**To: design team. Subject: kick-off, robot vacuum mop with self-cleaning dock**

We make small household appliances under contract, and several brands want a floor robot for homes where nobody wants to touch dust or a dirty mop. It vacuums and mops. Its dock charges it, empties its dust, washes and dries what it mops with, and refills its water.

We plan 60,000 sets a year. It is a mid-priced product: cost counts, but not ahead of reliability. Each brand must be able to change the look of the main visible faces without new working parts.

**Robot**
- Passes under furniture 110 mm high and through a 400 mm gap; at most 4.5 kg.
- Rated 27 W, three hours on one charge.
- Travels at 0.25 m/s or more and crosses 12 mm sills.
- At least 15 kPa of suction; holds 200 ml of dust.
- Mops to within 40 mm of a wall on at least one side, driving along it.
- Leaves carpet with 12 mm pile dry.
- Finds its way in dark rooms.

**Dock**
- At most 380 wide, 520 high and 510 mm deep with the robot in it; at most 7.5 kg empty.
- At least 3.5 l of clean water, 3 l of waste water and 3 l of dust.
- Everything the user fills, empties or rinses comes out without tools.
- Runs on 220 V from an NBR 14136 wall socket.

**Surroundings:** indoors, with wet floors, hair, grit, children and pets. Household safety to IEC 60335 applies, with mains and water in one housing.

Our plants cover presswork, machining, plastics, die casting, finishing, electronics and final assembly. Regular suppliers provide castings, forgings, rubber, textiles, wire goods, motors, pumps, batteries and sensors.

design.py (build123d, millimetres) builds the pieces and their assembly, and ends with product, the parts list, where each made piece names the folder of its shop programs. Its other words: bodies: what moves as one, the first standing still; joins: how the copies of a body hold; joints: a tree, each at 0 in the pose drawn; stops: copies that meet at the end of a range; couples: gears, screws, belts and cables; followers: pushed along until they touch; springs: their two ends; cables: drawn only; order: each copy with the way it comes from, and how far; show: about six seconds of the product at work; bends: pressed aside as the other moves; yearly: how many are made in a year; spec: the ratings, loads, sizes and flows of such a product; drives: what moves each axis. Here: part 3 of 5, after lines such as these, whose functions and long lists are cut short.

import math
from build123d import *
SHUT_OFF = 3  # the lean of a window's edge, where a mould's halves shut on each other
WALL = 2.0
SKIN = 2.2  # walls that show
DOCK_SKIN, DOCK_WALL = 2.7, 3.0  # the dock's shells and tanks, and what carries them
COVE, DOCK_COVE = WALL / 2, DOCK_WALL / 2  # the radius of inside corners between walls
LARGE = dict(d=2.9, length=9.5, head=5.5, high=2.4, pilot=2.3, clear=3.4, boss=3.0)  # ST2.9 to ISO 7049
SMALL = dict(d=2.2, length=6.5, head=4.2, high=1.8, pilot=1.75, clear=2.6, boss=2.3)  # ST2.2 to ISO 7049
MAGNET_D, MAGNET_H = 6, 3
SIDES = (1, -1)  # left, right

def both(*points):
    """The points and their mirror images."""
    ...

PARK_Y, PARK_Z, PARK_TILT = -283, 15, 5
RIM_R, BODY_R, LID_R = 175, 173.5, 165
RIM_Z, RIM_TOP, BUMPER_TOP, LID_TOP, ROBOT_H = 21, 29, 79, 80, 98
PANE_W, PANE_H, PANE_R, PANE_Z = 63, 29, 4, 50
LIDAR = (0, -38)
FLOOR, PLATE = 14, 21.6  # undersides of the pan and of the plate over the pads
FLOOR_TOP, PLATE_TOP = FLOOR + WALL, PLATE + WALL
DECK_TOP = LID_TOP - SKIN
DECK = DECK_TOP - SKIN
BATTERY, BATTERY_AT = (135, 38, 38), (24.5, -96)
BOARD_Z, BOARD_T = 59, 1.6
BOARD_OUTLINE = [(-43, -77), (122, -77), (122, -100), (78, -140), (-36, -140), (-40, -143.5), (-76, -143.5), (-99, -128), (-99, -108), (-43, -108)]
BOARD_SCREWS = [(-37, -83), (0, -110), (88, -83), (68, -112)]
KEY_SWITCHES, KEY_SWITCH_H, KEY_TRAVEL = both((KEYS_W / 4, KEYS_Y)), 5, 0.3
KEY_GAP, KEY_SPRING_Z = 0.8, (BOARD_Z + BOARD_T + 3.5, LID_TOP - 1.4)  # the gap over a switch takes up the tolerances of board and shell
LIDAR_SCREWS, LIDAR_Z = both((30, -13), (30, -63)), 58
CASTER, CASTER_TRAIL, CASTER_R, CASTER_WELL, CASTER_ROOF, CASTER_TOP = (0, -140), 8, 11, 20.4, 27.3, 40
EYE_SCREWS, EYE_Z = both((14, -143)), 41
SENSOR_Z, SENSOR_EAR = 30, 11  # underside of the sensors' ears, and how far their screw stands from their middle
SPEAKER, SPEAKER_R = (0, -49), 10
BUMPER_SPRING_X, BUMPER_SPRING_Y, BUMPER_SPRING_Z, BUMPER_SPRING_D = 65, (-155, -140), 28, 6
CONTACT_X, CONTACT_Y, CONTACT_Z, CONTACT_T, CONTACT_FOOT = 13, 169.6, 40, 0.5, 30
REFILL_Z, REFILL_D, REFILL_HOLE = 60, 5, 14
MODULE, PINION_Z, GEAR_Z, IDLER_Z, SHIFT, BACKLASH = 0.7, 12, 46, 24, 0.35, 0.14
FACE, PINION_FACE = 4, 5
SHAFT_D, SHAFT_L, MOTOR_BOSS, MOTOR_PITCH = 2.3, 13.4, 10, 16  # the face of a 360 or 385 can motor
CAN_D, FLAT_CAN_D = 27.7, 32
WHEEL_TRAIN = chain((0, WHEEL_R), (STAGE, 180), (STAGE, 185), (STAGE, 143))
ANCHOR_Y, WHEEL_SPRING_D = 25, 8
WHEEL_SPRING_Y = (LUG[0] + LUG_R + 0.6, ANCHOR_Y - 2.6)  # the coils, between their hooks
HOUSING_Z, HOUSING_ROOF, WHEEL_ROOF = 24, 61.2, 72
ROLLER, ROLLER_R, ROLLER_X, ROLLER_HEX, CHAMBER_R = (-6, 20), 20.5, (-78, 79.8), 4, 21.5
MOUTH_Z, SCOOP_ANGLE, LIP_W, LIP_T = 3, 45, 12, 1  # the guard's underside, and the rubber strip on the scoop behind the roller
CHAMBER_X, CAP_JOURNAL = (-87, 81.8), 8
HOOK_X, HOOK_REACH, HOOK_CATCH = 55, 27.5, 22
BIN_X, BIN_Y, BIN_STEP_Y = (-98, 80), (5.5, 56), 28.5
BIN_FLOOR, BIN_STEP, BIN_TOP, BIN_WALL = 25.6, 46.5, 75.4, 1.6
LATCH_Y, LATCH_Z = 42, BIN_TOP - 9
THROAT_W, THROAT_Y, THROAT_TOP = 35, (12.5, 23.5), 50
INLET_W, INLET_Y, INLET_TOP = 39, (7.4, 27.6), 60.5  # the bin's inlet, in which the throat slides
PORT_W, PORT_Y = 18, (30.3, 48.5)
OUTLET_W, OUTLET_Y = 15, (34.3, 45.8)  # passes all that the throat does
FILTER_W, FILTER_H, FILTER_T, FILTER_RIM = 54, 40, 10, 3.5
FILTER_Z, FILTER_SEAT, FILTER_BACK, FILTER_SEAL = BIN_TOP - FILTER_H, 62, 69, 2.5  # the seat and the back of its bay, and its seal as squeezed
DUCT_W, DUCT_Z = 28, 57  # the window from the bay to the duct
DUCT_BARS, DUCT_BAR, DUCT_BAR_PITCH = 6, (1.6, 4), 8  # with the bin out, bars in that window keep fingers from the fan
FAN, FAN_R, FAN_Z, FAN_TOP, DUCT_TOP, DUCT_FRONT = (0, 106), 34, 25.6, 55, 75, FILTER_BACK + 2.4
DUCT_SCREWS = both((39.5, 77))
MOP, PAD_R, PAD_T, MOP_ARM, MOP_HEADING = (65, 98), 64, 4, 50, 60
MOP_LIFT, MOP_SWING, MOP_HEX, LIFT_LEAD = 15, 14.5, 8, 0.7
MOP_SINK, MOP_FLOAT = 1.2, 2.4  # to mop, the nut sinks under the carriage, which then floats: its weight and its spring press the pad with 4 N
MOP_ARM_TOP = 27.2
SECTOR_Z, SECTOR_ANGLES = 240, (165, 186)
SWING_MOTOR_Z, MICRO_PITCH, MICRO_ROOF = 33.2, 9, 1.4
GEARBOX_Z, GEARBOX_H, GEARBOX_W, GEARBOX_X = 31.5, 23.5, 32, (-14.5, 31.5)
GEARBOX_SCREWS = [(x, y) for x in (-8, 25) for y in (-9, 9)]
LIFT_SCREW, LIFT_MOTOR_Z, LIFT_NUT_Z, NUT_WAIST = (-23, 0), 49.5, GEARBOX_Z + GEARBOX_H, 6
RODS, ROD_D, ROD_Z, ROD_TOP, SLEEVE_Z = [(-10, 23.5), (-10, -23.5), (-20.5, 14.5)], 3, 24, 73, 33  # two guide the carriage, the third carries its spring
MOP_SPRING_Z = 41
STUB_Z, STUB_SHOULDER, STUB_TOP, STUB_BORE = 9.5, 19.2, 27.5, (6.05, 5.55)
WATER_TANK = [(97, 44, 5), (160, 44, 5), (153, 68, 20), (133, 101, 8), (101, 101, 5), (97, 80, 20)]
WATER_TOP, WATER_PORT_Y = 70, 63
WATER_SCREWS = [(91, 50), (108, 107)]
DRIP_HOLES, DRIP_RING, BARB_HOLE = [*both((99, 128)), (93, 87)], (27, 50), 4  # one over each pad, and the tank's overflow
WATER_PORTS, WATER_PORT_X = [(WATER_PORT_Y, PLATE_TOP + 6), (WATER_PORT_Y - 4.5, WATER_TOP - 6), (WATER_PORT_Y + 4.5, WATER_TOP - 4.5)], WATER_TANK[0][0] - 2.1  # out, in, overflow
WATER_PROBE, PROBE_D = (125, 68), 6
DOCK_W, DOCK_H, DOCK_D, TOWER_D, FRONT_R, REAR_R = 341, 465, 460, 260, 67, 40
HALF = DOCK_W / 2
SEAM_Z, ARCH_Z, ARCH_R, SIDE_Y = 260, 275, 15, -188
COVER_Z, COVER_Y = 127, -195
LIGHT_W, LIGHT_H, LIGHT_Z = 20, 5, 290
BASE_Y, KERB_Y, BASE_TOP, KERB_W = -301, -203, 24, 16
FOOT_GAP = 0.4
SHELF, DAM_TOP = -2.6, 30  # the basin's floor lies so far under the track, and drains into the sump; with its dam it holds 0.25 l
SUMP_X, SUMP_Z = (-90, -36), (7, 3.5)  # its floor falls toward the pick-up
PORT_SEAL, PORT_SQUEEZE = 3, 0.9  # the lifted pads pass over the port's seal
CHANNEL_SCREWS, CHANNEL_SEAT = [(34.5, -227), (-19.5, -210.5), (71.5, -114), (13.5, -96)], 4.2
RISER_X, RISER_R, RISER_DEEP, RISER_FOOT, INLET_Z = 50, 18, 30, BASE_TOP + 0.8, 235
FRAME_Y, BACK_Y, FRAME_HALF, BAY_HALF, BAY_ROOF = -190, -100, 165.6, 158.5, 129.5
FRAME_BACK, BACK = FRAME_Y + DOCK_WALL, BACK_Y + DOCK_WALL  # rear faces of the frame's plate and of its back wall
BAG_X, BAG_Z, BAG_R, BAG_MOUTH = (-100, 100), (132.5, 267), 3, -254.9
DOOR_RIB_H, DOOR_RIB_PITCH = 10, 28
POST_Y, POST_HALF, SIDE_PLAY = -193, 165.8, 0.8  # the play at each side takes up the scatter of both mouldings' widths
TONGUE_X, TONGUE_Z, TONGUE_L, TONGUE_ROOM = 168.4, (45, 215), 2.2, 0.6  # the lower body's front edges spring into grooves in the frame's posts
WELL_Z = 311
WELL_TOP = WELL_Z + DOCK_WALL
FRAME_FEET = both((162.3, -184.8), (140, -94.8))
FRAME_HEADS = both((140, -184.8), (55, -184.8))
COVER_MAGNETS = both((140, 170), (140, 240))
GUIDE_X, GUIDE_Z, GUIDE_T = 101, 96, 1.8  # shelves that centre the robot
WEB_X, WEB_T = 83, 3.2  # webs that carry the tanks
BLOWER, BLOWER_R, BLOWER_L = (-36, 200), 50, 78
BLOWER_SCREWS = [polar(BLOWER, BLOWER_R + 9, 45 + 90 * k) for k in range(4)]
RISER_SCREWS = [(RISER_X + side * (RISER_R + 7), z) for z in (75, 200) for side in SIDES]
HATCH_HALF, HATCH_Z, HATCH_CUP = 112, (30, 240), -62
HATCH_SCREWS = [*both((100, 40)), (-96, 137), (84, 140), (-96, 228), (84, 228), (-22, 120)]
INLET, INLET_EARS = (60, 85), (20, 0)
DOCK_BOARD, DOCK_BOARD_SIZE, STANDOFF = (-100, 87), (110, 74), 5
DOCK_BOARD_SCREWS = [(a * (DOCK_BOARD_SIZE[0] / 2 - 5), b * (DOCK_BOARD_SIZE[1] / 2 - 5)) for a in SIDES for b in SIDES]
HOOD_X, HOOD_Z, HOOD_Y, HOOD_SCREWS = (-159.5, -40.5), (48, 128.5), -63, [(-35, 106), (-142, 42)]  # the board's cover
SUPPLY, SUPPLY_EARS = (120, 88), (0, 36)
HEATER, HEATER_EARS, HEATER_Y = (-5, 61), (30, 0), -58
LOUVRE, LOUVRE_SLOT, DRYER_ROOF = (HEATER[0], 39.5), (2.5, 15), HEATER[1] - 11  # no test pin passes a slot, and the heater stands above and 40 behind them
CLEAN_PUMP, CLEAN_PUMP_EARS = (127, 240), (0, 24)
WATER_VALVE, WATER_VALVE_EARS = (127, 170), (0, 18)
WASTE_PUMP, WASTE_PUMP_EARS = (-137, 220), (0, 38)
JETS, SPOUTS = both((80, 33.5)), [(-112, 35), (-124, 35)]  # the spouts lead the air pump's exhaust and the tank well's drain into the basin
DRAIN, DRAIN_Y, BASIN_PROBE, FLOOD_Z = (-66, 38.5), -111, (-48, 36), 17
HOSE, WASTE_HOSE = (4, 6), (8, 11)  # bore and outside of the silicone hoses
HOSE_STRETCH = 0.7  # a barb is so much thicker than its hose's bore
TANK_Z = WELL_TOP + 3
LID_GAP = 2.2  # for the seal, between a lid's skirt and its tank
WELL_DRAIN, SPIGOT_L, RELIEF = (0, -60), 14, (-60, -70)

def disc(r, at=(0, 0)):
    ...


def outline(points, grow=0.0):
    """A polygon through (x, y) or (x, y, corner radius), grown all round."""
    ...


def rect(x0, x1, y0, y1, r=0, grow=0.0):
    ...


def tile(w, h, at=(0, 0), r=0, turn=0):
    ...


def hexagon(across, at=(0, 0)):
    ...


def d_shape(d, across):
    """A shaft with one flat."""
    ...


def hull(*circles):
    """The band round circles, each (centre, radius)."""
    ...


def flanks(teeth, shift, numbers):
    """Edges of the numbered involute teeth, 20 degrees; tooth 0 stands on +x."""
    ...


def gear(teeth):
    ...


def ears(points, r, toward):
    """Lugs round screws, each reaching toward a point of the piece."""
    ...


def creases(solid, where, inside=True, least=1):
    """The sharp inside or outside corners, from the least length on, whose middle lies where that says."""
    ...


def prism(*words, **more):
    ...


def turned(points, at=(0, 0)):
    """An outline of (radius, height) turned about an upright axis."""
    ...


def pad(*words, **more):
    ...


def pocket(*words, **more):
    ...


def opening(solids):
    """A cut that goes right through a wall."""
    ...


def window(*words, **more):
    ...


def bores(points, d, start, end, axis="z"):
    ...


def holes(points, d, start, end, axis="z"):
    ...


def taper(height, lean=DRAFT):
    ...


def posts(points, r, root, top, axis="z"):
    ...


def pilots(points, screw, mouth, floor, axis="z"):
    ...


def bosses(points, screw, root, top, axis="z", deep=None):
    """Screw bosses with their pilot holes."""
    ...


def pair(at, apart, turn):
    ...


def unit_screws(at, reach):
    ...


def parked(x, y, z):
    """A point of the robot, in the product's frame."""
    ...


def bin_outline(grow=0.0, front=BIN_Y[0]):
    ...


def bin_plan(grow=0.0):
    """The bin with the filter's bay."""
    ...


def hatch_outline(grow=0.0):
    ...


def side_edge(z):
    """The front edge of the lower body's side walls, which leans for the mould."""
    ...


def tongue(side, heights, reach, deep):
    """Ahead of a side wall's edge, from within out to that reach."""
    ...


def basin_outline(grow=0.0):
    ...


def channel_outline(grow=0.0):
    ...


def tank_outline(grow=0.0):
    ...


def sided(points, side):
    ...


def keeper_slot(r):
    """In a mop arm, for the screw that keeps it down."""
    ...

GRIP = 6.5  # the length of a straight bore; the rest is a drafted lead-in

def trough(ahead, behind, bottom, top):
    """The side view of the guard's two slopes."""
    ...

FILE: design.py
def make_roller_guard():
    y, foot, (x0, x1), skid_w = ROLLER[0], FLOOR - WALL, (ROLLER_X[0] - 2.5, ROLLER_X[1] + 0.8), 2.6
    front, rear, wide = y - HOOK_REACH, y + HOOK_REACH, THROAT_W + WALL
    plate = [(-98, y - 23, 2), (x0 - skid_w, y - 23), (x0 - skid_w, front, 2), (83.5, front, 3), (83.5, rear, 3), (wide + 4, rear), (wide, THROAT_Y[1] + 2), (-wide, THROAT_Y[1] + 2),
             (-wide - 4, rear), (-98, rear, 3)]
    skid = outline([(y - 14, MOUTH_Z + 0.5), (y, 0, 20), (y + 12, 0, 4), (y + 16, MOUTH_Z + 0.5)])
    with BuildPart() as guard:
        pad(outline(plate), FLOOR, foot)
        # the mouth: a slope ahead that lifts the frame over a sill, the scoop behind, and a skid at each end
        ends = prism(rect(x0 - skid_w + 0.1, x1 + skid_w - 0.1, front - 5, rear + 5), foot + 1, -1)
        add(prism(trough(CHAMBER_R + 1.8, CHAMBER_R + LIP_T + 1.8, MOUTH_Z, foot + 0.3), x0 - skid_w, x1 + skid_w, 0, "x") & ends)
        add([prism(skid, start, end, 0, "x") & ends for start, end in ((x0, x0 - skid_w), (x1, x1 + skid_w))])
        pad(rect(CHAMBER_X[0] - 4, CHAMBER_X[0], y - 3, y + 3), FLOOR - 0.5, ROLLER[1] - 5.55)  # saddle and stop of the bush
        pad(rect(CHAMBER_X[0] - 6.2, CHAMBER_X[0] - 4.2, y - 4.5, y + 4.5), FLOOR - 0.5, ROLLER[1] + 2)
        # four hooks, which a pull lets go over a ramp of 45 degrees
        hook = [(-1.4, FLOOR - 0.5), (0.8, FLOOR - 0.5), (0.7, HOOK_CATCH + 1.1), (-0.3, HOOK_CATCH + 3.4), (-1.28, HOOK_CATCH + 3.4)]
        under = [(-0.2, foot - 1), (2.6, foot - 1), (1.88, HOOK_CATCH + 1.83), (-0.1, HOOK_CATCH - 0.15)]
        placed = lambda points, x, way: (prism(outline([(y + way * (HOOK_REACH + u), z) for u, z in points]), x - 5, x + 5, 0, "x")
                                               & prism(tile(7.8, 80, (x, y)), foot - 2, 30, SHUT_OFF))
        add([placed(hook, x, way) for x in (HOOK_X, -HOOK_X) for way in SIDES])
        opening([placed(under, x, way) for x in (HOOK_X, -HOOK_X) for way in SIDES])
        mouth = trough(CHAMBER_R, CHAMBER_R + LIP_T, MOUTH_Z, FLOOR + 1) & rect(y - CHAMBER_R, y + CHAMBER_R + 2.4, 0, 20)
        opening([prism(mouth, x0 - 1, x1 + 1, 0, "x") & prism(rect(x0, x1, front - 5, rear + 5), FLOOR + 2, 0)])
    return guard.part


# ================================================================ robot: mops
def make_mop_arm():
    pivot, (x, _) = (MOP_ARM, 0), LIFT_SCREW
    numbers = range(round(SECTOR_ANGLES[0] * SECTOR_Z / 360), round(SECTOR_ANGLES[1] * SECTOR_Z / 360) + 1)
    teeth = [Pos(*pivot) * e for e in flanks(SECTOR_Z, -SHIFT, numbers)]
    sector = Face(Wire(teeth + Wire.make_polygon([teeth[-1] @ 1, (-6, -11), (-6, 16), teeth[0] @ 0], close=False).edges()))
    body = lambda grow: hull((pivot, 8 + grow), *((p, 4.8 + grow) for p in RODS), ((-8, 0), 12 + grow))
    seat = SLEEVE_Z - MOP_SINK
    with BuildPart() as arm:
        pad([body(0), sector], PLATE_TOP, MOP_ARM_TOP, 0)
        pocket(body(-1.8) - [disc(5, pivot), keeper_slot(5.2), disc(8), *(disc(4, p) for p in RODS)] & rect(-12, 60, -40, 40), MOP_ARM_TOP, PLATE_TOP + WALL)
        posts(RODS, 3.2, PLATE_TOP + 1, seat)
        pad(tile(14, 16.2, LIFT_SCREW, 2), PLATE_TOP + 1, LIFT_MOTOR_Z + MICRO_ROOF)
        pocket(tile(10.6, 12.6, LIFT_SCREW, 0.5), PLATE_TOP, LIFT_MOTOR_Z)
        window(tile(4.6, 4, (x, -7.2)), PLATE_TOP - 1, MOP_ARM_TOP + 4, SHUT_OFF)  # the motor's lead
        holes([LIFT_SCREW], 4.4, LIFT_MOTOR_Z - 1, LIFT_MOTOR_Z + 2)
        holes(pair(LIFT_SCREW, MICRO_PITCH, 90), 1.8, LIFT_MOTOR_Z - 1, LIFT_MOTOR_Z + 2)
        holes(RODS, ROD_D - 0.1, seat + 1, PLATE_TOP - 1)
        pocket([disc(ROD_D / 2 + 0.25, p) for p in RODS], PLATE_TOP, seat - GRIP)
        window([disc(2.62, pivot), keeper_slot(2.8)], MOP_ARM_TOP + 1, PLATE_TOP - 1, 0)
        window(disc(8.6), PLATE_TOP - 1, MOP_ARM_TOP + 1)
    return arm.part


def make_mop_carriage():
    top, half, (x, _), (near, far, spring) = GEARBOX_Z + GEARBOX_H, GEARBOX_W / 2 + 0.3, LIFT_SCREW, RODS
    bore = ROD_D / 2 + 0.08 + taper(top + WALL - SLEEVE_Z)
    with BuildPart() as carriage:
        pad([rect(-14, 30, -half - 1.9, half + 1.9, 2), rect(x - 4.5, -10, -7.5, 7.5, 1.5), hull((spring, 4.5), ((-10, 10), 4.5))], top + WALL, top)
        pad([rect(-13, 5, side * (half - 0.1), side * (half + 1.85)) for side in SIDES], top + 0.5, SLEEVE_Z)
        pad([hull((p, 3.8), ((p[0], math.copysign(half + 3.1, p[1])), 3)) for p in (near, far)], top + WALL, SLEEVE_Z)  # sleeves, which bear at both ends
        pad([disc(4.5, spring), hull((spring, 1), (near, 1))], top + WALL, MOP_SPRING_Z - WALL)
        pocket(disc(3.15, spring), top + WALL, MOP_SPRING_Z)
        window([disc(bore, near), hull(*((p, bore) for p in pair(far, 0.8, 90)))], SLEEVE_Z - 0.1, top + WALL + 1)
        window(disc(bore + 0.15, spring), MOP_SPRING_Z - WALL - 0.1, MOP_SPRING_Z + 1)
        window(rect(x - 6, x + NUT_WAIST / 2 + 0.2, -NUT_WAIST / 2 - 0.15, NUT_WAIST / 2 + 0.15), top - 1, top + WALL + 1, 0)  # the fork, for the nut
        holes(GEARBOX_SCREWS, 3.4, top - 1, top + WALL + 1)
    return carriage.part


def make_guide_rod():
    """The knurl at its foot is drawn plain"""
    r = ROD_D / 2
    with BuildPart() as rod:
        add(turned([(0, ROD_Z), (r - 0.3, ROD_Z), (r - 0.02, ROD_Z + 0.4), (r - 0.02, ROD_TOP), (3, ROD_TOP), (3, ROD_TOP + 1.2), (0, ROD_TOP + 1.2)]))
    return rod.part


def coil(d, wire, length):
    with BuildPart() as spring:
        pad(disc(d / 2) - disc(d / 2 - wire), 0, length, 0)
    return spring.part


WHEEL_SPRING = dict(wire=0.75, outer=WHEEL_SPRING_D, active_coils=40, free_length=36, fitted_length=WHEEL_SPRING_Y[1] - WHEEL_SPRING_Y[0], ends="hooks")
MOP_SPRING = dict(wire=0.4, outer=5.4, active_coils=20, free_length=52, fitted_length=ROD_TOP - MOP_SPRING_Z, ends="closed")
KEY_SPRING = dict(wire=0.35, outer=5.4, active_coils=8, free_length=20, fitted_length=KEY_SPRING_Z[1] - KEY_SPRING_Z[0], ends="closed")
BUMPER_SPRING = dict(wire=0.4, outer=BUMPER_SPRING_D, active_coils=9, free_length=23, fitted_length=BUMPER_SPRING_Y[1] - BUMPER_SPRING_Y[0], ends="closed")


def make_spring(sizes):
    return coil(sizes["outer"], sizes["wire"], sizes["fitted_length"])


def make_mop_stub():
    with BuildPart() as stub:
        pad(hexagon(MOP_HEX), STUB_Z, STUB_SHOULDER, 0)
        pad(disc(5.2), STUB_SHOULDER, STUB_TOP, 0)
        pocket(d_shape(*STUB_BORE), STUB_TOP, STUB_SHOULDER + 0.3, 0)
        holes([(0, 0)], 3.5, STUB_Z - 1, STUB_TOP)
    return stub.part


def make_pad_holder():
    with BuildPart() as holder:
        pad(disc(PAD_R - 2), PAD_T, PAD_T + WALL)
        pad(disc(6.6), PAD_T + 1, STUB_SHOULDER - 0.2)
        pad([Rot(0, 0, 60 * k) * rect(5, 8, -0.6, 0.6) for k in range(6)], PAD_T + 1, STUB_Z + 3)
        pocket(hexagon(MOP_HEX + 0.35), STUB_SHOULDER, STUB_Z)
        bores([(0, 0)], MAGNET_D + 0.06, STUB_Z, STUB_Z - MAGNET_H)
        spokes = [Rot(0, 0, 60 * k) * tile(2 * PAD_R, 7) for k in range(3)]
        window(disc(DRIP_RING[1]) - disc(DRIP_RING[0]) - spokes, PAD_T + WALL + 1, PAD_T - 1)  # the water drips through these
    return holder.part


def make_mop_pad():
    with BuildPart() as cloth:
        pad(disc(PAD_R) - disc(12), 0, PAD_T, 0)
    return cloth.part


def make_swing_pinion():
    with BuildPart() as pinion:
        pad(gear(PINION_Z), 0, PINION_FACE, 0)
        window(d_shape(3.06, 2.56), -1, PINION_FACE + 1, 0)
    return pinion.part


def make_water_tank():
    with BuildPart() as tank:
        pad(outline(WATER_TANK), WATER_TOP, PLATE_TOP)
        pad(ears(WATER_SCREWS, 3.6, (120, 68)), WATER_TOP, WATER_TOP - WALL)
        pad(tile(6, 17, (WATER_PORT_X + 3, WATER_PORT_Y), 1), WATER_TOP, PLATE_TOP)
        pocket(outline(WATER_TANK, -1.6), WATER_TOP, PLATE_TOP + 1.6, edge=0.8)
        holes(WATER_SCREWS, LARGE["clear"], WATER_TOP + 1, WATER_TOP - 3)
        holes(WATER_PORTS, BARB_HOLE, WATER_PORT_X - 1, WATER_PORT_X + 5, "x")
    return tank.part


def make_water_lid():
    with BuildPart() as lid:
        pad(outline(WATER_TANK), WATER_TOP, WATER_TOP + 1.6)
        pad(outline(WATER_TANK, -1.7) - outline(WATER_TANK, -2.9), WATER_TOP + 0.5, WATER_TOP - 1.5)
        holes([WATER_PROBE], PROBE_D + 0.06, WATER_TOP + 2, WATER_TOP - 1)
    return lid.part


# ================================================================ robot: air path
FLAP_PEGS = both((10, PORT_Y[0] + 2.3))


def bin_ends(outer, inner, wide):
    """At both ends of the bin, between two depths from its outside."""
    return [rect(x + way * outer, x + way * inner, LATCH_Y - wide / 2, LATCH_Y + wide / 2) for x, way in zip(BIN_X, SIDES)]


def make_dust_bin():
    inlet = lambda grow: rect(-INLET_W, INLET_W, *INLET_Y, 4, grow)
    bay = lambda grow: rect(-FILTER_W - 0.6, FILTER_W + 0.6, BIN_Y[1] - 6, FILTER_SEAT, 0.6, grow)
    plenum = lambda grow: rect(-FILTER_W + FILTER_RIM, FILTER_W - FILTER_RIM, BIN_Y[1], FILTER_BACK - BIN_WALL, 2, grow)
    lean, face, cove = taper(BIN_TOP - BIN_STEP), FILTER_SEAT - FILTER_SEAL - FILTER_T, BIN_WALL / 2
    with BuildPart() as box:
        pad(bin_outline(), BIN_TOP, BIN_STEP)
        pad(bin_outline(-lean, BIN_STEP_Y), BIN_STEP, BIN_FLOOR)
        pad(bay(BIN_WALL), BIN_TOP, FILTER_Z - BIN_WALL, edge=BIN_WALL)
        fillet(creases(box.part, lambda p: p.Y > BIN_STEP), cove)
        add(prism(bin_outline(-lean + taper(1), BIN_STEP_Y), BIN_STEP + 1, BIN_STEP - 2, root=(BIN_STEP, cove)) & prism(rect(BIN_X[0] + 3, BIN_X[1] - 3, 0, BIN_STEP_Y + 4), BIN_STEP + 1, BIN_FLOOR))
        pad(plenum(BIN_WALL), BIN_TOP, FILTER_Z + FILTER_RIM - BIN_WALL, edge=cove + BIN_WALL)
        pocket(bin_outline(-BIN_WALL), BIN_TOP, BIN_STEP + BIN_WALL, edge=cove)
        pocket(bin_outline(-BIN_WALL - lean - 0.05, BIN_STEP_Y), BIN_STEP + BIN_WALL + 1, BIN_FLOOR + BIN_WALL, edge=cove)
        pocket(bay(0), BIN_TOP, FILTER_Z)  # the filter fills its corners
        pocket(plenum(0), BIN_TOP, FILTER_Z + FILTER_RIM, edge=cove)
        add(prism(inlet(BIN_WALL), BIN_STEP + 1, INLET_TOP, root=(BIN_STEP + BIN_WALL, cove)) & prism(bin_outline(-1), BIN_STEP + 1, INLET_TOP + 1))  # the dust falls over this rim
        for side in SIDES:  # the filter slides down behind these, which hold it on its seal
            edge, rear = FILTER_W + 0.3, BIN_Y[1] - 0.8
            pad(outline(sided([(edge, rear), (edge, face), (edge - 3, face), (edge - 3, face - 2), (edge + 2, face - 2), (edge + 2, rear)], side)), BIN_FLOOR + 1, BIN_TOP - 3)
        pad(bin_ends(0.7, 4.5, 13.6), BIN_FLOOR + 1, BIN_TOP)  # a groove with a ledge for each of the lid's latches
        pocket(bin_ends(-1, 2.8, 10), BIN_FLOOR - 1, LATCH_Z)
        pocket(bin_ends(-1, 1.75, 8.8), LATCH_Z - 0.5, BIN_TOP + 1)
        posts(FLAP_PEGS, 0.95, BIN_FLOOR + 0.5, BIN_FLOOR - 2.6)
        window(inlet(0), BIN_STEP - 1, INLET_TOP + 1)
        window(rect(-OUTLET_W, OUTLET_W, *OUTLET_Y, 2), BIN_FLOOR - 1, BIN_FLOOR + 3)
        window(rect(-DUCT_W - 0.2, DUCT_W + 0.2, FILTER_BACK - BIN_WALL - 1.6, FILTER_BACK + 1.2), BIN_TOP + 1, DUCT_Z, SHUT_OFF)
    return box.part


def make_bin_lid():
    grip = tile(36, 16, (-68, 30), 6)
    with BuildPart() as lid:
        pad(bin_plan(), BIN_TOP, DECK_TOP - 0.1)  # the top lid holds it down
        pad(bin_outline(-BIN_WALL - 0.1) - bin_outline(-BIN_WALL - 1.3) - [rect(-FILTER_W - 3, FILTER_W + 3, 40, 60), *bin_ends(0, 5, 13.6)], BIN_TOP + 0.5, BIN_TOP - 2.5)
        latch = [(0.1, BIN_TOP + 0.5), (0.2, LATCH_Z - 2.6), (1.2, LATCH_Z - 2.6), (2.3, LATCH_Z - 0.6), (2.4, BIN_TOP + 0.5)]
        under = [(1.35, DECK_TOP + 1), (1.46, LATCH_Z - 0.1), (2.65, LATCH_Z - 0.1), (3.3, DECK_TOP + 1)]
        placed = lambda points, x, way: (prism(outline([(x + way * u, z) for u, z in points]), LATCH_Y - 5, LATCH_Y + 5, 0, "y")
                                         & prism(tile(220, 8.6, (0, LATCH_Y)), DECK_TOP + 2, LATCH_Z - 3, SHUT_OFF))
        add([placed(latch, *end) for end in zip(BIN_X, SIDES)])
        opening([placed(under, *end) for end in zip(BIN_X, SIDES)])
        # seats for the filter's seal and the duct's gasket
        pad(rect(-FILTER_W + FILTER_RIM + 0.2, FILTER_W - FILTER_RIM - 0.2, FILTER_SEAT - 0.05, FILTER_SEAT + 1.4), BIN_TOP + 0.5, BIN_TOP - FILTER_RIM)
        pad(rect(-DUCT_W + 0.2, DUCT_W - 0.2, FILTER_BACK - BIN_WALL, FILTER_BACK - 0.05), BIN_TOP + 0.5, BIN_TOP - 4)
        pad(tile(39, 19, (-68, 30), 7.5), BIN_TOP + 0.5, BIN_TOP - 8)
        pocket(grip, DECK_TOP, BIN_TOP - 6.5)
    return lid.part


GASKETS = {  # outline and thickness
    "flap": (lambda: rect(-PORT_W + 1, PORT_W - 1, PORT_Y[0] + 0.5, PORT_Y[1] - 0.7, 2) - [disc(1, p) for p in FLAP_PEGS], 1),
    "lip": (lambda: rect(*ROLLER_X, 0, LIP_W), LIP_T),
    "throat": (lambda: rect(-INLET_W, INLET_W, *INLET_Y, 4, 0.2) - rect(-THROAT_W, THROAT_W, *THROAT_Y, 3, 1), 1),
    "filter": (lambda: tile(2 * FILTER_W, FILTER_H, r=0.6) - tile(2 * (FILTER_W - FILTER_RIM), FILTER_H - 2 * FILTER_RIM, r=1), 3.5),
    "duct": (lambda: tile(2 * DUCT_W + 8, 22, r=2) - tile(2 * DUCT_W - 1, 15, r=1), 3.5),
    "fan": (lambda: disc(FAN_R - 1) - disc(FAN_R - 10), 3),
    "port": (lambda: rect(-PORT_W, PORT_W, *PORT_Y, 2, 3.8) - rect(-PORT_W, PORT_W, *PORT_Y, 2, -1), PORT_SEAL),
    "riser": (lambda: rect(RISER_X - RISER_R, RISER_X + RISER_R, BACK, BACK + RISER_DEEP, 1, 3) - rect(RISER_X - RISER_R + 1, RISER_X + RISER_R - 1, BACK + 1, BACK + RISER_DEEP - 1, 4), 1.4),
    "blower": (lambda: disc(BLOWER_R + 1.5) - disc(BLOWER_R - 12), 3.5),  # soft closed-cell EPDM, which the housing's ears can squeeze
    "door": (lambda: rect(*BAG_X, *BAG_Z, BAG_R, 2.2) - rect(*BAG_X, *BAG_Z, BAG_R + 1, -1.4), 3.5),
    "lid": (lambda: tank_outline(-WALL + 0.9) - tank_outline(-WALL - LID_GAP - 0.05), 3),
}


def make_gasket(name):
    shape, thickness = GASKETS[name]
    with BuildPart() as flat:
        pad(shape(), 0, thickness, 0)
    return flat.part


def duct_outline(grow=0.0, r=2):
    return outline([(-FAN_R, DUCT_FRONT, r), (FAN_R, DUCT_FRONT, r), (FAN_R, FAN[1] + FAN_R, FAN_R - 1), (-FAN_R, FAN[1] + FAN_R, FAN_R - 1)], grow)


def make_fan_duct():
    with BuildPart() as duct:
        pad(duct_outline(), FAN_TOP, DUCT_TOP, edge=COVE)
        pad([hull((p, 3.6), ((p[0] * 0.8, p[1]), 4)) for p in DUCT_SCREWS], FAN_TOP, FAN_TOP + WALL)
        pocket(duct_outline(-1.8, 3.2), FAN_TOP, DUCT_TOP - 1.8, edge=COVE)
        window(rect(-DUCT_W, DUCT_W, DUCT_FRONT - 1.2, DUCT_FRONT + 4), FAN_TOP - 1, DUCT_TOP - 3, SHUT_OFF)
        bars = [(DUCT_BAR_PITCH * (k - (DUCT_BARS - 1) / 2), DUCT_FRONT + 1 + DUCT_BAR[1] / 2) for k in range(DUCT_BARS)]
        pad([tile(*DUCT_BAR, p) for p in bars], DUCT_TOP - 1, FAN_TOP + 0.3)
        holes(DUCT_SCREWS, LARGE["clear"], FAN_TOP - 1, FAN_TOP + 3)
    return duct.part


def make_main_board():
    with BuildPart() as board:
        pad(outline([(*p, 2) for p in BOARD_OUTLINE]), 0, BOARD_T, 0)
        holes(BOARD_SCREWS, 2.7, -1, 3)
    return board.part


# ================================================================ dock: inside
POGO_Y = -108
CONTACT_POINTS = [parked(side * CONTACT_X, CONTACT_Y, CONTACT_Z) for side in SIDES]
REFILL_POINT = parked(0, BODY_R - 4.5, REFILL_Z)  # in the valve's bore
BEACON = (0, parked(0, BODY_R, SENSOR_Z - 3)[2])
LINK = (BEACON[0] + 8, BEACON[1])  # receives the robot's commands
BACK_SCREWS = [*BLOWER_SCREWS, *RISER_SCREWS, *unit_screws(SUPPLY, SUPPLY_EARS), *unit_screws(LOUVRE, HEATER_EARS), *HOOD_SCREWS]
PLATE_SCREWS = [p for at, reach in ((CLEAN_PUMP, CLEAN_PUMP_EARS), (WATER_VALVE, WATER_VALVE_EARS), (WASTE_PUMP, WASTE_PUMP_EARS)) for p in unit_screws(at, reach)]


def symmetric(*half):
    """An outline from its half at +x."""
    return outline([*half, *sided(half, -1)[::-1]])


def make_frame():
    roof, top = BAY_ROOF + DOCK_WALL, BAG_Z[1] + DOCK_WALL
    below, above, bag_side = GUIDE_Z - GUIDE_T / 2, GUIDE_Z + GUIDE_T / 2, BAG_X[1] + DOCK_WALL
    bay = symmetric((BAY_HALF, BASE_TOP - 6), (BAY_HALF, below, 2.6), (GUIDE_X, below), (GUIDE_X, above), (BAY_HALF, above, 2.6), (BAY_HALF, BAY_ROOF, 6))
    walls = symmetric((BAY_HALF + DOCK_WALL, 0), (BAY_HALF + DOCK_WALL, roof, 9), (bag_side, roof, 2), (bag_side, top, BAG_R + DOCK_WALL),
                      (WEB_X + WEB_T / 2, top, 2), (WEB_X + WEB_T / 2, WELL_Z + 5), (WEB_X - WEB_T / 2, WELL_Z + 5), (WEB_X - WEB_T / 2, top, 2))
    bag = lambda grow: rect(*BAG_X, *BAG_Z, BAG_R, grow)
    board = [(DOCK_BOARD[0] + x, DOCK_BOARD[1] + z) for x, z in DOCK_BOARD_SCREWS]
    pods, foot, inlet = [(x, z) for x, _, z in CONTACT_POINTS], BASE_TOP, (RISER_X, INLET_Z)
    with BuildPart() as frame:
        pad(rect(-FRAME_HALF, FRAME_HALF, foot, WELL_Z, 1), FRAME_Y, FRAME_BACK, axis="y")
        add(prism(walls, FRAME_Y + 1, BACK, axis="y", root=(FRAME_BACK, DOCK_COVE)) & prism(rect(-HALF, HALF, foot, WELL_Z - 0.1), FRAME_Y + 1, BACK + 1, axis="y"))
        pad(bag(DOCK_WALL), FRAME_Y + 1, BAG_MOUTH, axis="y", root=(FRAME_Y, DOCK_COVE))
        for low, high, end in ((6, 6, FRAME_BACK - 0.2), (2, 1.6, BACK_Y - 20)):  # behind the shells' seam
            pad([rect(side * 150, side * (HALF - DOCK_SKIN - SIDE_PLAY - 0.1), SEAM_Z - low, SEAM_Z + high) for side in SIDES], FRAME_Y, end, axis="y")
        pad([tile(50, 1.8, (side * 135, 285)) for side in SIDES], FRAME_Y + 1, FRAME_Y + 22, axis="y", root=(FRAME_BACK, COVE))
        pad([rect(x - 3.2, x + 3.2, foot, foot + 11) for x, _ in FRAME_FEET[:2]], FRAME_Y + 1, FRAME_FEET[0][1] + 4, axis="y")
        pad([rect(x - 3.4, x + 3.4, foot, foot + 11) for x, _ in FRAME_FEET[2:]], BACK - 1, FRAME_FEET[2][1] + 4, axis="y")
        pad([rect(x - 3.4, x + 3.4, WELL_Z - 10, WELL_Z) for x, _ in FRAME_HEADS], FRAME_Y + 1, FRAME_HEADS[0][1] + 4, axis="y")
        # the posts' faces reach out to the side walls' edges, and sweep down into the kerbs
        seam, knee = SEAM_Z - 0.3, foot + ARCH_R - 2
        post = outline([(FRAME_Y + 1, seam), (POST_Y, seam), (POST_Y, foot + 0.6, 8), (POST_Y - 8.5, foot + 0.6), (POST_Y - 8.5, foot), (FRAME_Y + 1, foot)])
        lip = outline([(side_edge(seam) - TONGUE_ROOM, seam), (POST_Y, seam), (POST_Y, foot + 6), (side_edge(knee) - TONGUE_ROOM - 1, foot + 8.6), (side_edge(knee) - TONGUE_ROOM, knee)])
        for side in SIDES:
            pad(post, side * (BAY_HALF + 0.1), side * POST_HALF, 0, "x")
            add(prism(lip, side * (POST_HALF - 0.5), side * (HALF - 0.2), 0, "x") - tongue(side, (foot, SEAM_Z), TONGUE_X + SIDE_PLAY, TONGUE_L + TONGUE_ROOM))
        eave = lambda ends, bottom, **more: prism(rect(HOOD_X[0] + 6 - ends, HOOD_X[1] + 3 + ends, bottom, BAY_ROOF + WALL), BACK - 0.5, BACK + 10, axis="y", **more)
        add(eave(0, BAY_ROOF, root=(BACK, COVE)) & eave(2, BAY_ROOF - 2))  # over the board's cover
        window(bay, FRAME_Y - 2, BACK_Y, axis="y", edge=DOCK_COVE)
        pocket(bag(0), FRAME_Y, BACK_Y, axis="y", edge=DOCK_COVE)
        pocket(bag(0.6), BAG_MOUTH - 1, FRAME_Y + 1, axis="y")
        pocket(disc(BODY_R + 0.8, (0, PARK_Y - (GUIDE_Z - PARK_Z) * math.tan(math.radians(PARK_TILT)))), GUIDE_Z - 5, GUIDE_Z + 5, 0)  # the shelves follow the robot
        # on the back wall: the bag's spigot and stand-offs, pods for contacts and nozzle, and blind bosses
        pad(disc(17, inlet), BACK_Y + 0.5, BACK_Y - 22, axis="y", root=(BACK_Y, COVE))
        pad([tile(1.6, 100, (BLOWER[0] + x, BLOWER[1])) for x in (-30, 0, 30)], BACK_Y + 0.5, BACK_Y - 6, axis="y", root=(BACK_Y, 0.8))
        posts([*pods, (0, REFILL_POINT[2])], 5.4, BACK_Y + 0.5, POGO_Y, "y")
        posts(BACK_SCREWS, LARGE["boss"], BACK_Y + 0.5, BACK - 10, "y")
        pilots(BACK_SCREWS, LARGE, BACK, BACK - 8.6, "y")
        posts(PLATE_SCREWS, LARGE["boss"], FRAME_Y + 0.5, FRAME_BACK - 10, "y")
        pilots(PLATE_SCREWS, LARGE, FRAME_BACK, FRAME_BACK - 8.6, "y")
        posts(COVER_MAGNETS, 4.6, FRAME_Y + 0.5, COVER_Y - 1, "y")
        bores(COVER_MAGNETS, MAGNET_D + 0.06, COVER_Y - 1, COVER_Y - 1 + MAGNET_H, "y")
        bosses(HATCH_SCREWS, LARGE, BACK - 0.5, HATCH_CUP, "y", 14)
        bosses(board, SMALL, BACK - 0.5, BACK + STANDOFF, "y", 5.6)
        window(disc(15, inlet), BACK_Y - 23, BACK + 1, axis="y")
        window([tile(24, 5, (BLOWER[0] + x, BLOWER[1] + 8 * k), 2) for x in (-15, 15) for k in range(-3, 4)], BACK_Y - 1, BACK + 1, axis="y")
        window([tile(*LOUVRE_SLOT, (LOUVRE[0] + 4.8 * k, LOUVRE[1]), 1) for k in range(-4, 5)], BACK_Y - 1, BACK + 1, axis="y")
        holes(pods, 7.1, POGO_Y - 1, BACK + 1, "y")
        holes([(0, REFILL_POINT[2])], REFILL_D + 0.12, POGO_Y - 1, BACK + 1, "y")
        holes(JETS + SPOUTS, 5.08, BACK_Y - 1, BACK + 1, "y")
        holes([BEACON, LINK], 5.1, BACK_Y - 1, BACK + 1, "y")
        holes([DRAIN], WASTE_HOSE[0] + HOSE_STRETCH + 0.1, BACK_Y - 1, BACK + 1, "y")
        holes([BASIN_PROBE], PROBE_D + 0.08, BACK_Y - 1, BACK + 1, "y")
        window(tile(12, 7, (0, LIGHT_Z), 1.5), FRAME_Y - 1, FRAME_BACK + 1, axis="y")  # passes the lamp's plug
        holes(FRAME_FEET, LARGE["pilot"], foot - 1, foot + 9)
        window([tile(4.4, 3.4, (x, FRAME_Y + 1), 0.8) for x, _ in FRAME_FEET[:2]], 0, foot + 9)  # cores out the posts' feet
        window([disc(LARGE["pilot"] / 2 + 0.04, p) for p in FRAME_HEADS], WELL_Z + 1, WELL_Z - 8)
    return frame.part


def make_channel_cover():
    with BuildPart() as cover:
        pad([channel_outline(1.8), *(hull(*((p, 4.4) for p in ends)) for ends in (CHANNEL_SCREWS[:2], CHANNEL_SCREWS[2:]))], FOOT_GAP, FOOT_GAP + 1.6)
        pad(channel_outline(-0.4) - channel_outline(-1.6), FOOT_GAP + 1, FOOT_GAP + 3)
        posts(CHANNEL_SCREWS, 3.9, FOOT_GAP + 1, CHANNEL_SEAT)
        pocket([disc(2.6, p) for p in CHANNEL_SCREWS], FOOT_GAP, CHANNEL_SEAT - 1.6)
        holes(CHANNEL_SCREWS, SMALL["clear"], FOOT_GAP, CHANNEL_SEAT + 1)
    return cover.part

def make_wash_tray():
    """In the robot's frame. It lies on the basin's floor and covers the sump."""
    deck, rear = SHELF + 1.6, MOP[1] + PAD_R
    with BuildPart() as tray:
        pad(Pos(0, -PARK_Y) * basin_outline(-1.4) & rect(-HALF, HALF, 0, rear), SHELF, deck)
        pad([Pos(*c) * Rot(0, 0, a) * rect(14, 60, -1.1, 1.1, 1) for c in both(MOP) for a in (90, 210, 330)], deck - 0.5, 0)  # the pads scrub on these
        pad(tile(30, 1.6, (0, rear - 5), 0.6), deck - 0.5, 6)  # to lift it by
        window([tile(1.2, 22, (sum(SUMP_X) / 2 + 3 * k, MOP[1] - 50)) for k in range(-7, 8)], SHELF - 1, 0)  # strainer
    return tray.part


def under_duct_roof():
    return prism(rect(-HALF, HALF, 0, DRYER_ROOF + 1.6 + taper(HEATER_Y - BACK, SHUT_OFF)), HEATER_Y, BACK, SHUT_OFF, "y")


def make_dryer_duct():
    """From the heater down and forward to the louvre."""
    (x, z), (_, low) = HEATER, LOUVRE
    outlet = lambda grow, top: rect(x - 22, x + 22, low - LOUVRE_SLOT[1] / 2, top, 1.6, grow)
    riser = lambda grow: rect(x - 21, x + 21, DRYER_ROOF, z + 9, 1.6, grow)
    with BuildPart() as duct:
        add(prism(outlet(WALL, z), BACK, HEATER_Y, axis="y") & under_duct_roof())
        pad([hull((p, 3.8), (LOUVRE, 6)) for p in unit_screws(LOUVRE, HEATER_EARS)], BACK, BACK + WALL, axis="y")
        pad(riser(WALL), HEATER_Y, HEATER_Y - 19, axis="y")
        fillet(creases(duct.part, lambda p: abs(p.Y - HEATER_Y + 19) < 0.01 or abs(p.Y - BACK - WALL) < 0.01), COVE)
        pad(hull(*((p, LARGE["boss"]) for p in unit_screws(HEATER, HEATER_EARS))), HEATER_Y, HEATER_Y - WALL, axis="y")
        posts(unit_screws(HEATER, HEATER_EARS), LARGE["boss"] - 0.1, HEATER_Y - 1, HEATER_Y - 10, "y")
        pilots(unit_screws(HEATER, HEATER_EARS), LARGE, HEATER_Y, HEATER_Y - 8.6, "y")
        window(outlet(0, DRYER_ROOF), BACK - 1, HEATER_Y - WALL, axis="y", edge=COVE)
        window(rect(x - 21, x + 21, DRYER_ROOF - 3, z + 9, 1.6), HEATER_Y + 1, HEATER_Y - 17, SHUT_OFF, "y", COVE)
        holes(unit_screws(LOUVRE, HEATER_EARS), LARGE["clear"], BACK - 1, BACK + 3, "y")
    return duct.part


def make_board_cover():
    """A hood against drips, open only downward; the leads leave it there."""
    hood = lambda inset, bottom: rect(*HOOD_X, bottom, HOOD_Z[1], 4, -inset)
    with BuildPart() as cover:
        pad(hood(0, HOOD_Z[0] - 10), BACK, HOOD_Y, axis="y", edge=COVE + WALL)
        pad([hull((p, 3.8), (q, 4.2)) for p, q in zip(HOOD_SCREWS, [(HOOD_X[1], HOOD_SCREWS[0][1]), (HOOD_X[0] + 1, HOOD_SCREWS[1][1])])], BACK, BACK + WALL, axis="y")
        window(hood(WALL, HOOD_Z[0] - 20), BACK - 1, HOOD_Y - WALL, axis="y", edge=COVE)
        window(rect(HOOD_X[0] - 3, HOOD_X[1] + 3, 0, HOOD_Z[0] + 1), HOOD_Y + 1, BACK + WALL, SHUT_OFF, "y")
        holes(HOOD_SCREWS, LARGE["clear"], BACK - 1, BACK + 3, "y")
    return cover.part


def make_riser():
    duct = lambda grow, bottom: outline([(RISER_X - RISER_R, bottom), (RISER_X + RISER_R, bottom), (RISER_X + RISER_R, INLET_Z + RISER_R, RISER_R - 1), (RISER_X - RISER_R, INLET_Z + RISER_R, RISER_R - 1)], grow)
    with BuildPart() as riser:
        pad(duct(WALL, RISER_FOOT + WALL), BACK, BACK + RISER_DEEP + WALL, axis="y")
        pad([hull((p, 3.8), ((RISER_X, p[1]), 6)) for p in RISER_SCREWS], BACK, BACK + WALL, axis="y")
        window(duct(0, BASE_TOP - 3), BACK - 1, BACK + RISER_DEEP, axis="y", edge=COVE)
        holes(RISER_SCREWS, LARGE["clear"], BACK - 1, BACK + 3, "y")
    return riser.part


def make_blower_housing():
    end = BACK + BLOWER_L + 5
    with BuildPart() as housing:
        pad(disc(BLOWER_R + 3.6, BLOWER), BACK, end + WALL, axis="y", edge=COVE + WALL)
        pad(ears(BLOWER_SCREWS, 4, BLOWER), BACK, BACK + WALL, axis="y")
        fillet(creases(housing.part, lambda p: abs(p.Y - BACK - WALL) < 0.01), COVE)
        pocket(disc(BLOWER_R + 1.6, BLOWER), BACK, end, axis="y", edge=COVE)
        window([tile(2 * math.sqrt(34 ** 2 - (8 * k) ** 2), 4, (BLOWER[0], BLOWER[1] + 8 * k), 1.5) for k in range(-3, 4)], end - 1, end + 3, axis="y")
        holes(BLOWER_SCREWS, LARGE["clear"], BACK - 1, BACK + 3, "y")
        window(tile(14, 10, (BLOWER[0], BACK + 50), 2), BLOWER[1] - BLOWER_R - 5, BLOWER[1] - BLOWER_R + 2, 0)  # passes the motor's plug
    return housing.part


def make_rear_cover():
    inlet_screws = unit_screws(INLET, INLET_EARS)
    with BuildPart() as cover:
        pad(hatch_outline(4), -1, 0, axis="y")
        pad(hatch_outline(), -0.5, -DOCK_SKIN, axis="y")
        pad([tile(2 * HATCH_HALF - 30, 1.5, (0, z)) for z in (60, 108)], -1.5, -7, axis="y")
        pad([disc(5.4, p) for p in HATCH_SCREWS], -1.5, HATCH_CUP, axis="y")
        pocket([disc(3.7, p) for p in HATCH_SCREWS], 0, HATCH_CUP + WALL, axis="y")
        holes(HATCH_SCREWS, LARGE["clear"], HATCH_CUP + 3, HATCH_CUP - 1, "y")
        bosses(inlet_screws, SMALL, -1.5, -7, "y", 5.6)
        window(tile(27.4, 20, INLET, 2), 1, -3, axis="y")
        window([tile(36, 2.6, (BLOWER[0] + x, BLOWER[1] + 6 * k), 1.2) for x in (-20, 20) for k in range(-5, 6)], 1, -3, axis="y")
        window([tile(50, 2.6, (HEATER[0], HEATER[1] + 6 * k), 1.2) for k in range(1, 6)], 1, -3, axis="y")
    return cover.part


def make_refill_nozzle():
    """Along z from the back wall's rear face. Its tip is a cone."""
    tip = BACK - REFILL_POINT[1] + 2.5
    with BuildPart() as nozzle:
        pad(disc(REFILL_D / 2 + 0.02), 0, tip - 2)
        pad(disc(REFILL_D / 2 + 0.02 - taper(tip - 2)), tip - 2, tip, 15)
        pad(disc(4.5), 0, -1.5)
        pad(disc((HOSE[0] + HOSE_STRETCH) / 2), -1, -10)
        window(disc(1.4), -11, tip + 1)
    return nozzle.part


def make_dock_board():
    with BuildPart() as board:
        pad(tile(*DOCK_BOARD_SIZE, r=2), 0, BOARD_T, 0)
        holes(DOCK_BOARD_SCREWS, 2.7, -1, 3)
    return board.part


# ================================================================ bought parts, to their sizes
def make_screw(d, length, head, high, tapping=True):
    """A pan head screw: the head bears on z = 0."""
    tip = [(0.1 * d, -length), (d / 2, 0.8 * d - length)] if tapping else [(0.38 * d, -length), (d / 2, 0.12 * d - length)]
    with BuildPart() as screw:
        add(turned([(0, -length), *tip, (d / 2, 0), (head / 2, 0), (head / 2, 0.55 * high), (0.32 * head, high), (0, high)]))
        pocket([tile(0.5 * head, 0.12 * head, turn=a) for a in (0, 90)], high, 0.45 * high, 0)
    return screw.part


def make_tapping_screw(size):
    return make_screw(size["d"], size["length"], size["head"], size["high"])


def make_dowel(d, length):
    with BuildPart() as dowel:
        add(turned([(0, 0), (0.4 * d, 0), (d / 2, 0.1 * d), (d / 2, length - 0.1 * d), (0.4 * d, length), (0, length)]))
    return dowel.part


def make_ring(bore, outside, length):
    """A washer, a plain bush or a float."""
    with BuildPart() as ring:
        pad(disc(outside / 2) - disc(bore / 2), 0, length, 0)
    return ring.part


def make_magnet():
    with BuildPart() as magnet:
        Cylinder(MAGNET_D / 2, MAGNET_H, align=(Align.CENTER, Align.CENTER, Align.MIN))
        chamfer(magnet.edges().filter_by(GeomType.CIRCLE), 0.2)
    return magnet.part


def make_can_motor(d, length, tail=0):
    """The face on z = 0, the can below it; tail: the encoder's length."""
    with BuildPart() as motor:
        add(turned([(0, -length), (d / 2, -length, 0.6), (d / 2, 0, 1), (MOTOR_BOSS / 2, 0), (MOTOR_BOSS / 2, WALL), (0, WALL)]))
        if tail:
            pad(tile(20, 16, r=3), -length, -length - 1.6, 0)
            pad(disc(7), -length, -length - tail, 0)
        else:
            pad([tile(2.8, 0.6, (0, side * 9)) for side in SIDES], -length, -length - 3, 0)
        bores([(0, 0)], SHAFT_D + 0.06, WALL, -12)
        bores(pair((0, 0), MOTOR_PITCH, 0), 2.5, 0, -3.6)
    return motor.part


def make_motor_shaft():
    with BuildPart() as shaft:
        pad(disc(SHAFT_D / 2), -11.9, SHAFT_L, 0)
    return shaft.part


def make_micro_motor():
    """A 12 x 10 gear motor with its encoder: the face on z = 0, its width along x."""
    with BuildPart() as motor:
        pad(tile(12, 10), 0, -9, 0)
        pad(disc(6) & tile(12, 10), -9, -21, 0)
        pad(tile(12, 10, r=1), -21, -22.2, 0)
        pad(disc(4.2), -22, -24.5, 0)
        bores([(0, 0)], 3.06, 0, -6)
        bores(pair((0, 0), MICRO_PITCH, 0), 1.6, 0, -2.2)
    return motor.part


def make_swing_shaft():
    with BuildPart() as shaft:
        pad(disc(1.5), -5.9, 1.5, 0)
        pad(d_shape(3, 2.5), 1.5, 10, 0)
    return shaft.part


def make_lift_screw():
    with BuildPart() as screw:
        pad(disc(1.5), -5.9, 0.1, 0)
        pad(disc(2), 0.1, 25, 0)
    return screw.part


def make_lift_nut():
    """The origin on its lower flange, which lifts the carriage."""
    waist = WALL + MOP_FLOAT
    with BuildPart() as nut:
        pad(tile(NUT_WAIST, 9, r=0.5), -1.2, waist + 0.8, 0)
        pocket([tile(8, 3, (0, side * (NUT_WAIST / 2 + 1.5))) for side in SIDES], 0, waist, 0)
        bores([(0, 0)], 4, -2, waist + 1)
    return nut.part


def make_mop_motor():
    """A worm gear motor in the mop unit's frame, its spindle downward."""
    top, middle = GEARBOX_Z + GEARBOX_H, GEARBOX_Z + 12.4
    with BuildPart() as motor:
        pad(rect(*GEARBOX_X, -GEARBOX_W / 2, GEARBOX_W / 2, 2.5), GEARBOX_Z, top, 0)
        pad(disc(12.2, (0, middle)), GEARBOX_X[1] - 1, GEARBOX_X[1] + 31, 0, "x")
        pad(disc(5), GEARBOX_Z, GEARBOX_Z - 0.8, 0)
        bores([(0, 0)], 6.06, GEARBOX_Z - 1, top - 4)
        bores(GEARBOX_SCREWS, 3, top, top - 5)
    return motor.part


def make_mop_spindle():
    with BuildPart() as spindle:
        pad(disc(3), STUB_TOP, GEARBOX_Z + GEARBOX_H - 4.1, 0)
        pad(d_shape(6, 5.5), STUB_SHOULDER + 0.3, STUB_TOP, 0)
    return spindle.part


def make_lidar_base():
    drive = (LIDAR[0] - 46, LIDAR[1])
    with BuildPart() as base:
        pad([disc(34, LIDAR), hull((LIDAR, 16), (drive, 11))], LIDAR_Z, DECK - 2.2, 0)
        pad([hull((p, 4.5), (LIDAR, 14)) for p in LIDAR_SCREWS], LIDAR_Z, LIDAR_Z + WALL, 0)
        pad(disc(12.2, drive), LIDAR_Z, LIDAR_Z - 13, 0)
        bores([LIDAR], 30.1, DECK, LIDAR_Z + 5)
        holes(LIDAR_SCREWS, LARGE["clear"], LIDAR_Z - 1, LIDAR_Z + 3)
    return base.part


def make_lidar_head():
    with BuildPart() as head:
        add(turned([(0, LIDAR_Z + 5.1), (15, LIDAR_Z + 5.1), (15, DECK - 1.8), (28.6, DECK - 1.8), (28.6, ROBOT_H - 4, 1.5), (0, ROBOT_H - 4)], LIDAR))
        pocket([disc(3.2, (-8, 86.5)), tile(12, 7, (8, 86.5), 3)], LIDAR[1] + 30, LIDAR[1] + 20, 0, "y")  # laser and lens
    return head.part


def make_fan():
    with BuildPart() as fan:
        pad(disc(FAN_R, FAN), FAN_Z, FAN_TOP, 0)
        pad(duct_outline(), FAN_TOP - WALL, FAN_TOP, 0)
        pad(rect(-14, 14, FAN[1], FAN[1] + 41), FAN_Z + 7, FAN_TOP - 4, 0)
        bores([FAN], 32, FAN_TOP, FAN_Z + 9)
        pocket(rect(-12.5, 12.5, FAN[1], FAN[1] + 42), FAN_Z + 9, FAN_TOP - 6, 0)
        pad([Pos(*FAN) * Rot(0, 0, 40 * k) * rect(0, 15, -0.4, 0.4) for k in range(9)], FAN_Z + 8, FAN_TOP - 8, 0)
    return fan.part


def make_battery():
    with BuildPart() as pack:
        pad(tile(BATTERY[1], BATTERY[2], (0, BATTERY[2] / 2), 8), -BATTERY[0] / 2, BATTERY[0] / 2, 0, "x")
        pocket(tile(12, 6, (-6, BATTERY[2] - 8)), BATTERY[0] / 2, BATTERY[0] / 2 - 7, 0, "x")  # its socket
    return pack.part


def make_filter():
    with BuildPart() as pleats:
        Box(2 * FILTER_W, FILTER_T, FILTER_H, align=(Align.CENTER, Align.MAX, Align.MIN))
        pocket([tile(1.6, 4, (3.6 * k, -FILTER_T)) for k in range(-13, 14)], FILTER_RIM, FILTER_H - FILTER_RIM, 0)
    return pleats.part


def make_sensor(w=8, d=14, h=6):
    """A small sensor module hanging from an ear, which lies on z = 0 toward +x."""
    with BuildPart() as sensor:
        pad(tile(d, w, r=1), -h, 1.6, 0)
        pad(hull(((SENSOR_EAR, 0), 3), ((3, 0), 3.5)), 0, 1.6, 0)
        holes([(SENSOR_EAR, 0)], SMALL["clear"], -1, 2)
    return sensor.part


def make_bump_switch():
    """A slotted optical switch; its slot lies along x."""
    with BuildPart() as switch:
        add(make_sensor(11, 9))
        pocket(rect(-5, 2, -2.5, 2.5), -7, 0, 0)
    return switch.part


def make_drop_switch():
    """Standing on the housing's roof, its plunger downward."""
    with BuildPart() as switch:
        pad(tile(12.8, 5.8), 0, 6.5, 0)
        pocket(tile(3.1, 2.1, r=0.5), 0, 3.2, 0)
    return switch.part


def make_drop_plunger():
    """Pressed in by the wheel's motor while the robot stands."""
    with BuildPart() as plunger:
        pad(tile(3, 2, r=0.5), 2.5, WHEEL_TRAIN[-1][1] + CAN_D / 2 - HOUSING_ROOF - WALL, 0)
    return plunger.part


def make_obstacle_sensor():
    with BuildPart() as eye:
        pad(rect(-23, 23, -162, -149, 2), EYE_Z, 2 * PANE_Z - EYE_Z, 0)
        pad(rect(-19, 19, -150, -139.5, 2) - disc(6.5, CASTER), EYE_Z, EYE_Z + 1.6, 0)
        pocket([disc(r, (x, PANE_Z)) for x, r in ((0, 4.5), (16, 3), (-16, 3))], -162, -160.5, 0, "y")
        holes(EYE_SCREWS, SMALL["clear"], EYE_Z - 1, EYE_Z + 2)
    return eye.part


def make_key_switch():
    with BuildPart() as switch:
        pad(tile(6, 6), 0, 3.5, 0)
        bores([(0, 0)], 3.56, 3.5, 1)
    return switch.part


def make_key_plunger():
    with BuildPart() as plunger:
        pad(disc(1.75), 1 + KEY_TRAVEL, KEY_SWITCH_H, 0)
    return plunger.part


def make_speaker():
    with BuildPart() as speaker:
        add(turned([(0, 1.2), (SPEAKER_R - 1.5, 0.6), (SPEAKER_R - 1.5, 0), (SPEAKER_R, 0), (SPEAKER_R, 3), (5, 3), (5, 5), (0, 5)]))
    return speaker.part


def make_port_seal():
    """A ring whose lip rises from z = 0 to the tank."""
    top = TANK_Z - WELL_TOP + 0.5
    with BuildPart() as seal:
        add(turned([(4, 0), (8.5, 0), (8.5, 1.2), (5.6, 1.2), (8.2, top - 0.6), (8.2, top), (7, top), (4, 1.2)]))
    return seal.part


def make_refill_valve():
    """Through the shell from z = 0 outward. Its funnel leads the dock's nozzle in, and its web gives sideways."""
    r, bore = REFILL_HOLE / 2, REFILL_D / 2 - 0.1
    with BuildPart() as valve:
        add(turned([(0.75, -11), (1.25, -11), (1.25, -6.5), (bore + 1, -5), (bore + 1, -1.2), (r + 0.8, -1.2), (r + 0.8, 0), (r, 0), (r, SKIN), (r + 1.2, SKIN),
                    (r + 1.2, SKIN + 0.8), (r - 1.6, SKIN + 0.8), (bore, 0), (bore, -4.6), (0.75, -6)]))
    return valve.part


def make_probe(length):
    """Two electrodes in a plug, whose shoulder lies on z = 0."""
    with BuildPart() as probe:
        add(turned([(0, -3), (PROBE_D / 2, -3), (PROBE_D / 2, 0), (PROBE_D / 2 + 1.5, 0), (PROBE_D / 2 + 1.5, 1.2), (0, 1.2)]))
        pad([disc(0.5, p) for p in both((1.8, 0))], -2, -length, 0)
    return probe.part


def make_basin_probe():
    """The same through a wall, from z = 0 backward; the electrodes are bent down into the sump."""
    reach, drop = BACK_Y - DRAIN_Y - 2, BASIN_PROBE[1] - FLOOD_Z
    with BuildPart() as probe:
        add(turned([(0, -5), (PROBE_D / 2, -5), (PROBE_D / 2, 0), (PROBE_D / 2 + 1.5, 0), (PROBE_D / 2 + 1.5, 1.2), (0, 1.2)]))
        pad([tile(1, 1, p) for p in both((1.8, 0))], 1, reach, 0)
        pad([rect(x - 0.5, x + 0.5, -drop, 0.5) for x, _ in both((1.8, 0))], reach - 1, reach, 0)
    return probe.part


def make_pick_up():
    """An elbow through the back wall, with its long leg in the sump."""
    (x, z), r = DRAIN, (WASTE_HOSE[0] + HOSE_STRETCH) / 2
    with BuildPart() as elbow:
        pad(disc(r + 0.4, (x, DRAIN_Y)), SUMP_Z[1] + 2.5, z + r + 1, 0)
        pad(disc(r, DRAIN), DRAIN_Y, BACK + SPIGOT_L, 0, "y")
        pad(disc(r + 2, DRAIN), BACK_Y, BACK_Y - 1.5, 0, "y")
        bores([(x, DRAIN_Y)], 2 * r - 1.4, 0, z + r - 0.4)
        bores([DRAIN], 2 * r - 1.6, DRAIN_Y, BACK + SPIGOT_L, "y")
    return elbow.part


def make_barb():
    """For a 3 mm hose; the shoulder on z = 0."""
    r = BARB_HOLE / 2 - 0.03
    with BuildPart() as barb:
        add(turned([(0.6, -2), (r, -2), (r, 0), (r + 0.6, 0), (r + 0.6, 0.8), (1, 0.8), (1, 3.6), (1.25, 3.6), (0.9, 5.5), (0.6, 5.5)]))
    return barb.part


def make_unit(size, reach, screw, motor=None, barbs=(), barb_d=HOSE[0] + HOSE_STRETCH):
    """A pump, valve, heater or supply on z = 0 with two ears; motor: diameter and length of the can on it; barbs: for hoses, beside the can."""
    (w, h, deep), points = size, unit_screws((0, 0), reach)
    with BuildPart() as unit:
        pad(tile(w, h, r=2.5), 0, deep, 0)
        pad(hull(*((p, screw["head"] / 2 + 1) for p in points)), 0, WALL, 0)
        if motor:
            pad(disc(motor[0] / 2), deep, deep + motor[1], 0)
            pad([disc(barb_d / 2, p) for p in barbs], deep, deep + 8, 0)
            bores(barbs, 0.6 * barb_d, deep + 8, deep)
        holes(points, screw["clear"], -1, WALL + 1)
    return unit.part


def make_dryer():
    """A PTC heater in its duct, with the blower behind it."""
    with BuildPart() as dryer:
        add(make_unit((48, 22, 24), HEATER_EARS, LARGE))
        pad(tile(48, 22, r=2.5) + disc(24, (0, -16)), 24, 42, 0)
        pocket(tile(42, 14, r=1), 0, 36, 0)
        bores([(0, -16)], 28, 42, 28)
        pad([tile(0.8, 16, (4 * k, 0)) for k in range(-4, 5)], 4, 20, 0)
    return dryer.part


def make_blower():
    with BuildPart() as blower:
        add(turned([(18, 0), (BLOWER_R, 0, 3), (BLOWER_R, 26), (36, 30), (36, BLOWER_L - 8), (BLOWER_R - 1, BLOWER_L - 6), (BLOWER_R - 1, BLOWER_L), (18, BLOWER_L)]))
        pad(disc(BLOWER_R - 11.9) - disc(BLOWER_R - 14), -1.8, 1, 0)  # spigots for the gaskets
        pad(disc(BLOWER_R - 11.9) - disc(BLOWER_R - 14), BLOWER_L - 1, BLOWER_L + 1.8, 0)
    return blower.part


def make_dust_bag():
    shape = lambda inset: rect(BAG_X[0] + 3, BAG_X[1] - 3, BAG_Z[0] + 0.9, BAG_Z[1] - 3, 12, -inset)
    front = -TOWER_D + DOCK_SKIN + DOOR_RIB_H + 0.5
    with BuildPart() as bag:
        pad(shape(0), BACK_Y - 8, front, 0, "y")
        pocket(shape(1.2), BACK_Y - 10, front + 1.2, 0, "y")
        holes([(RISER_X, INLET_Z)], 33, BACK_Y - 7, BACK_Y - 11, "y")
    return bag.part
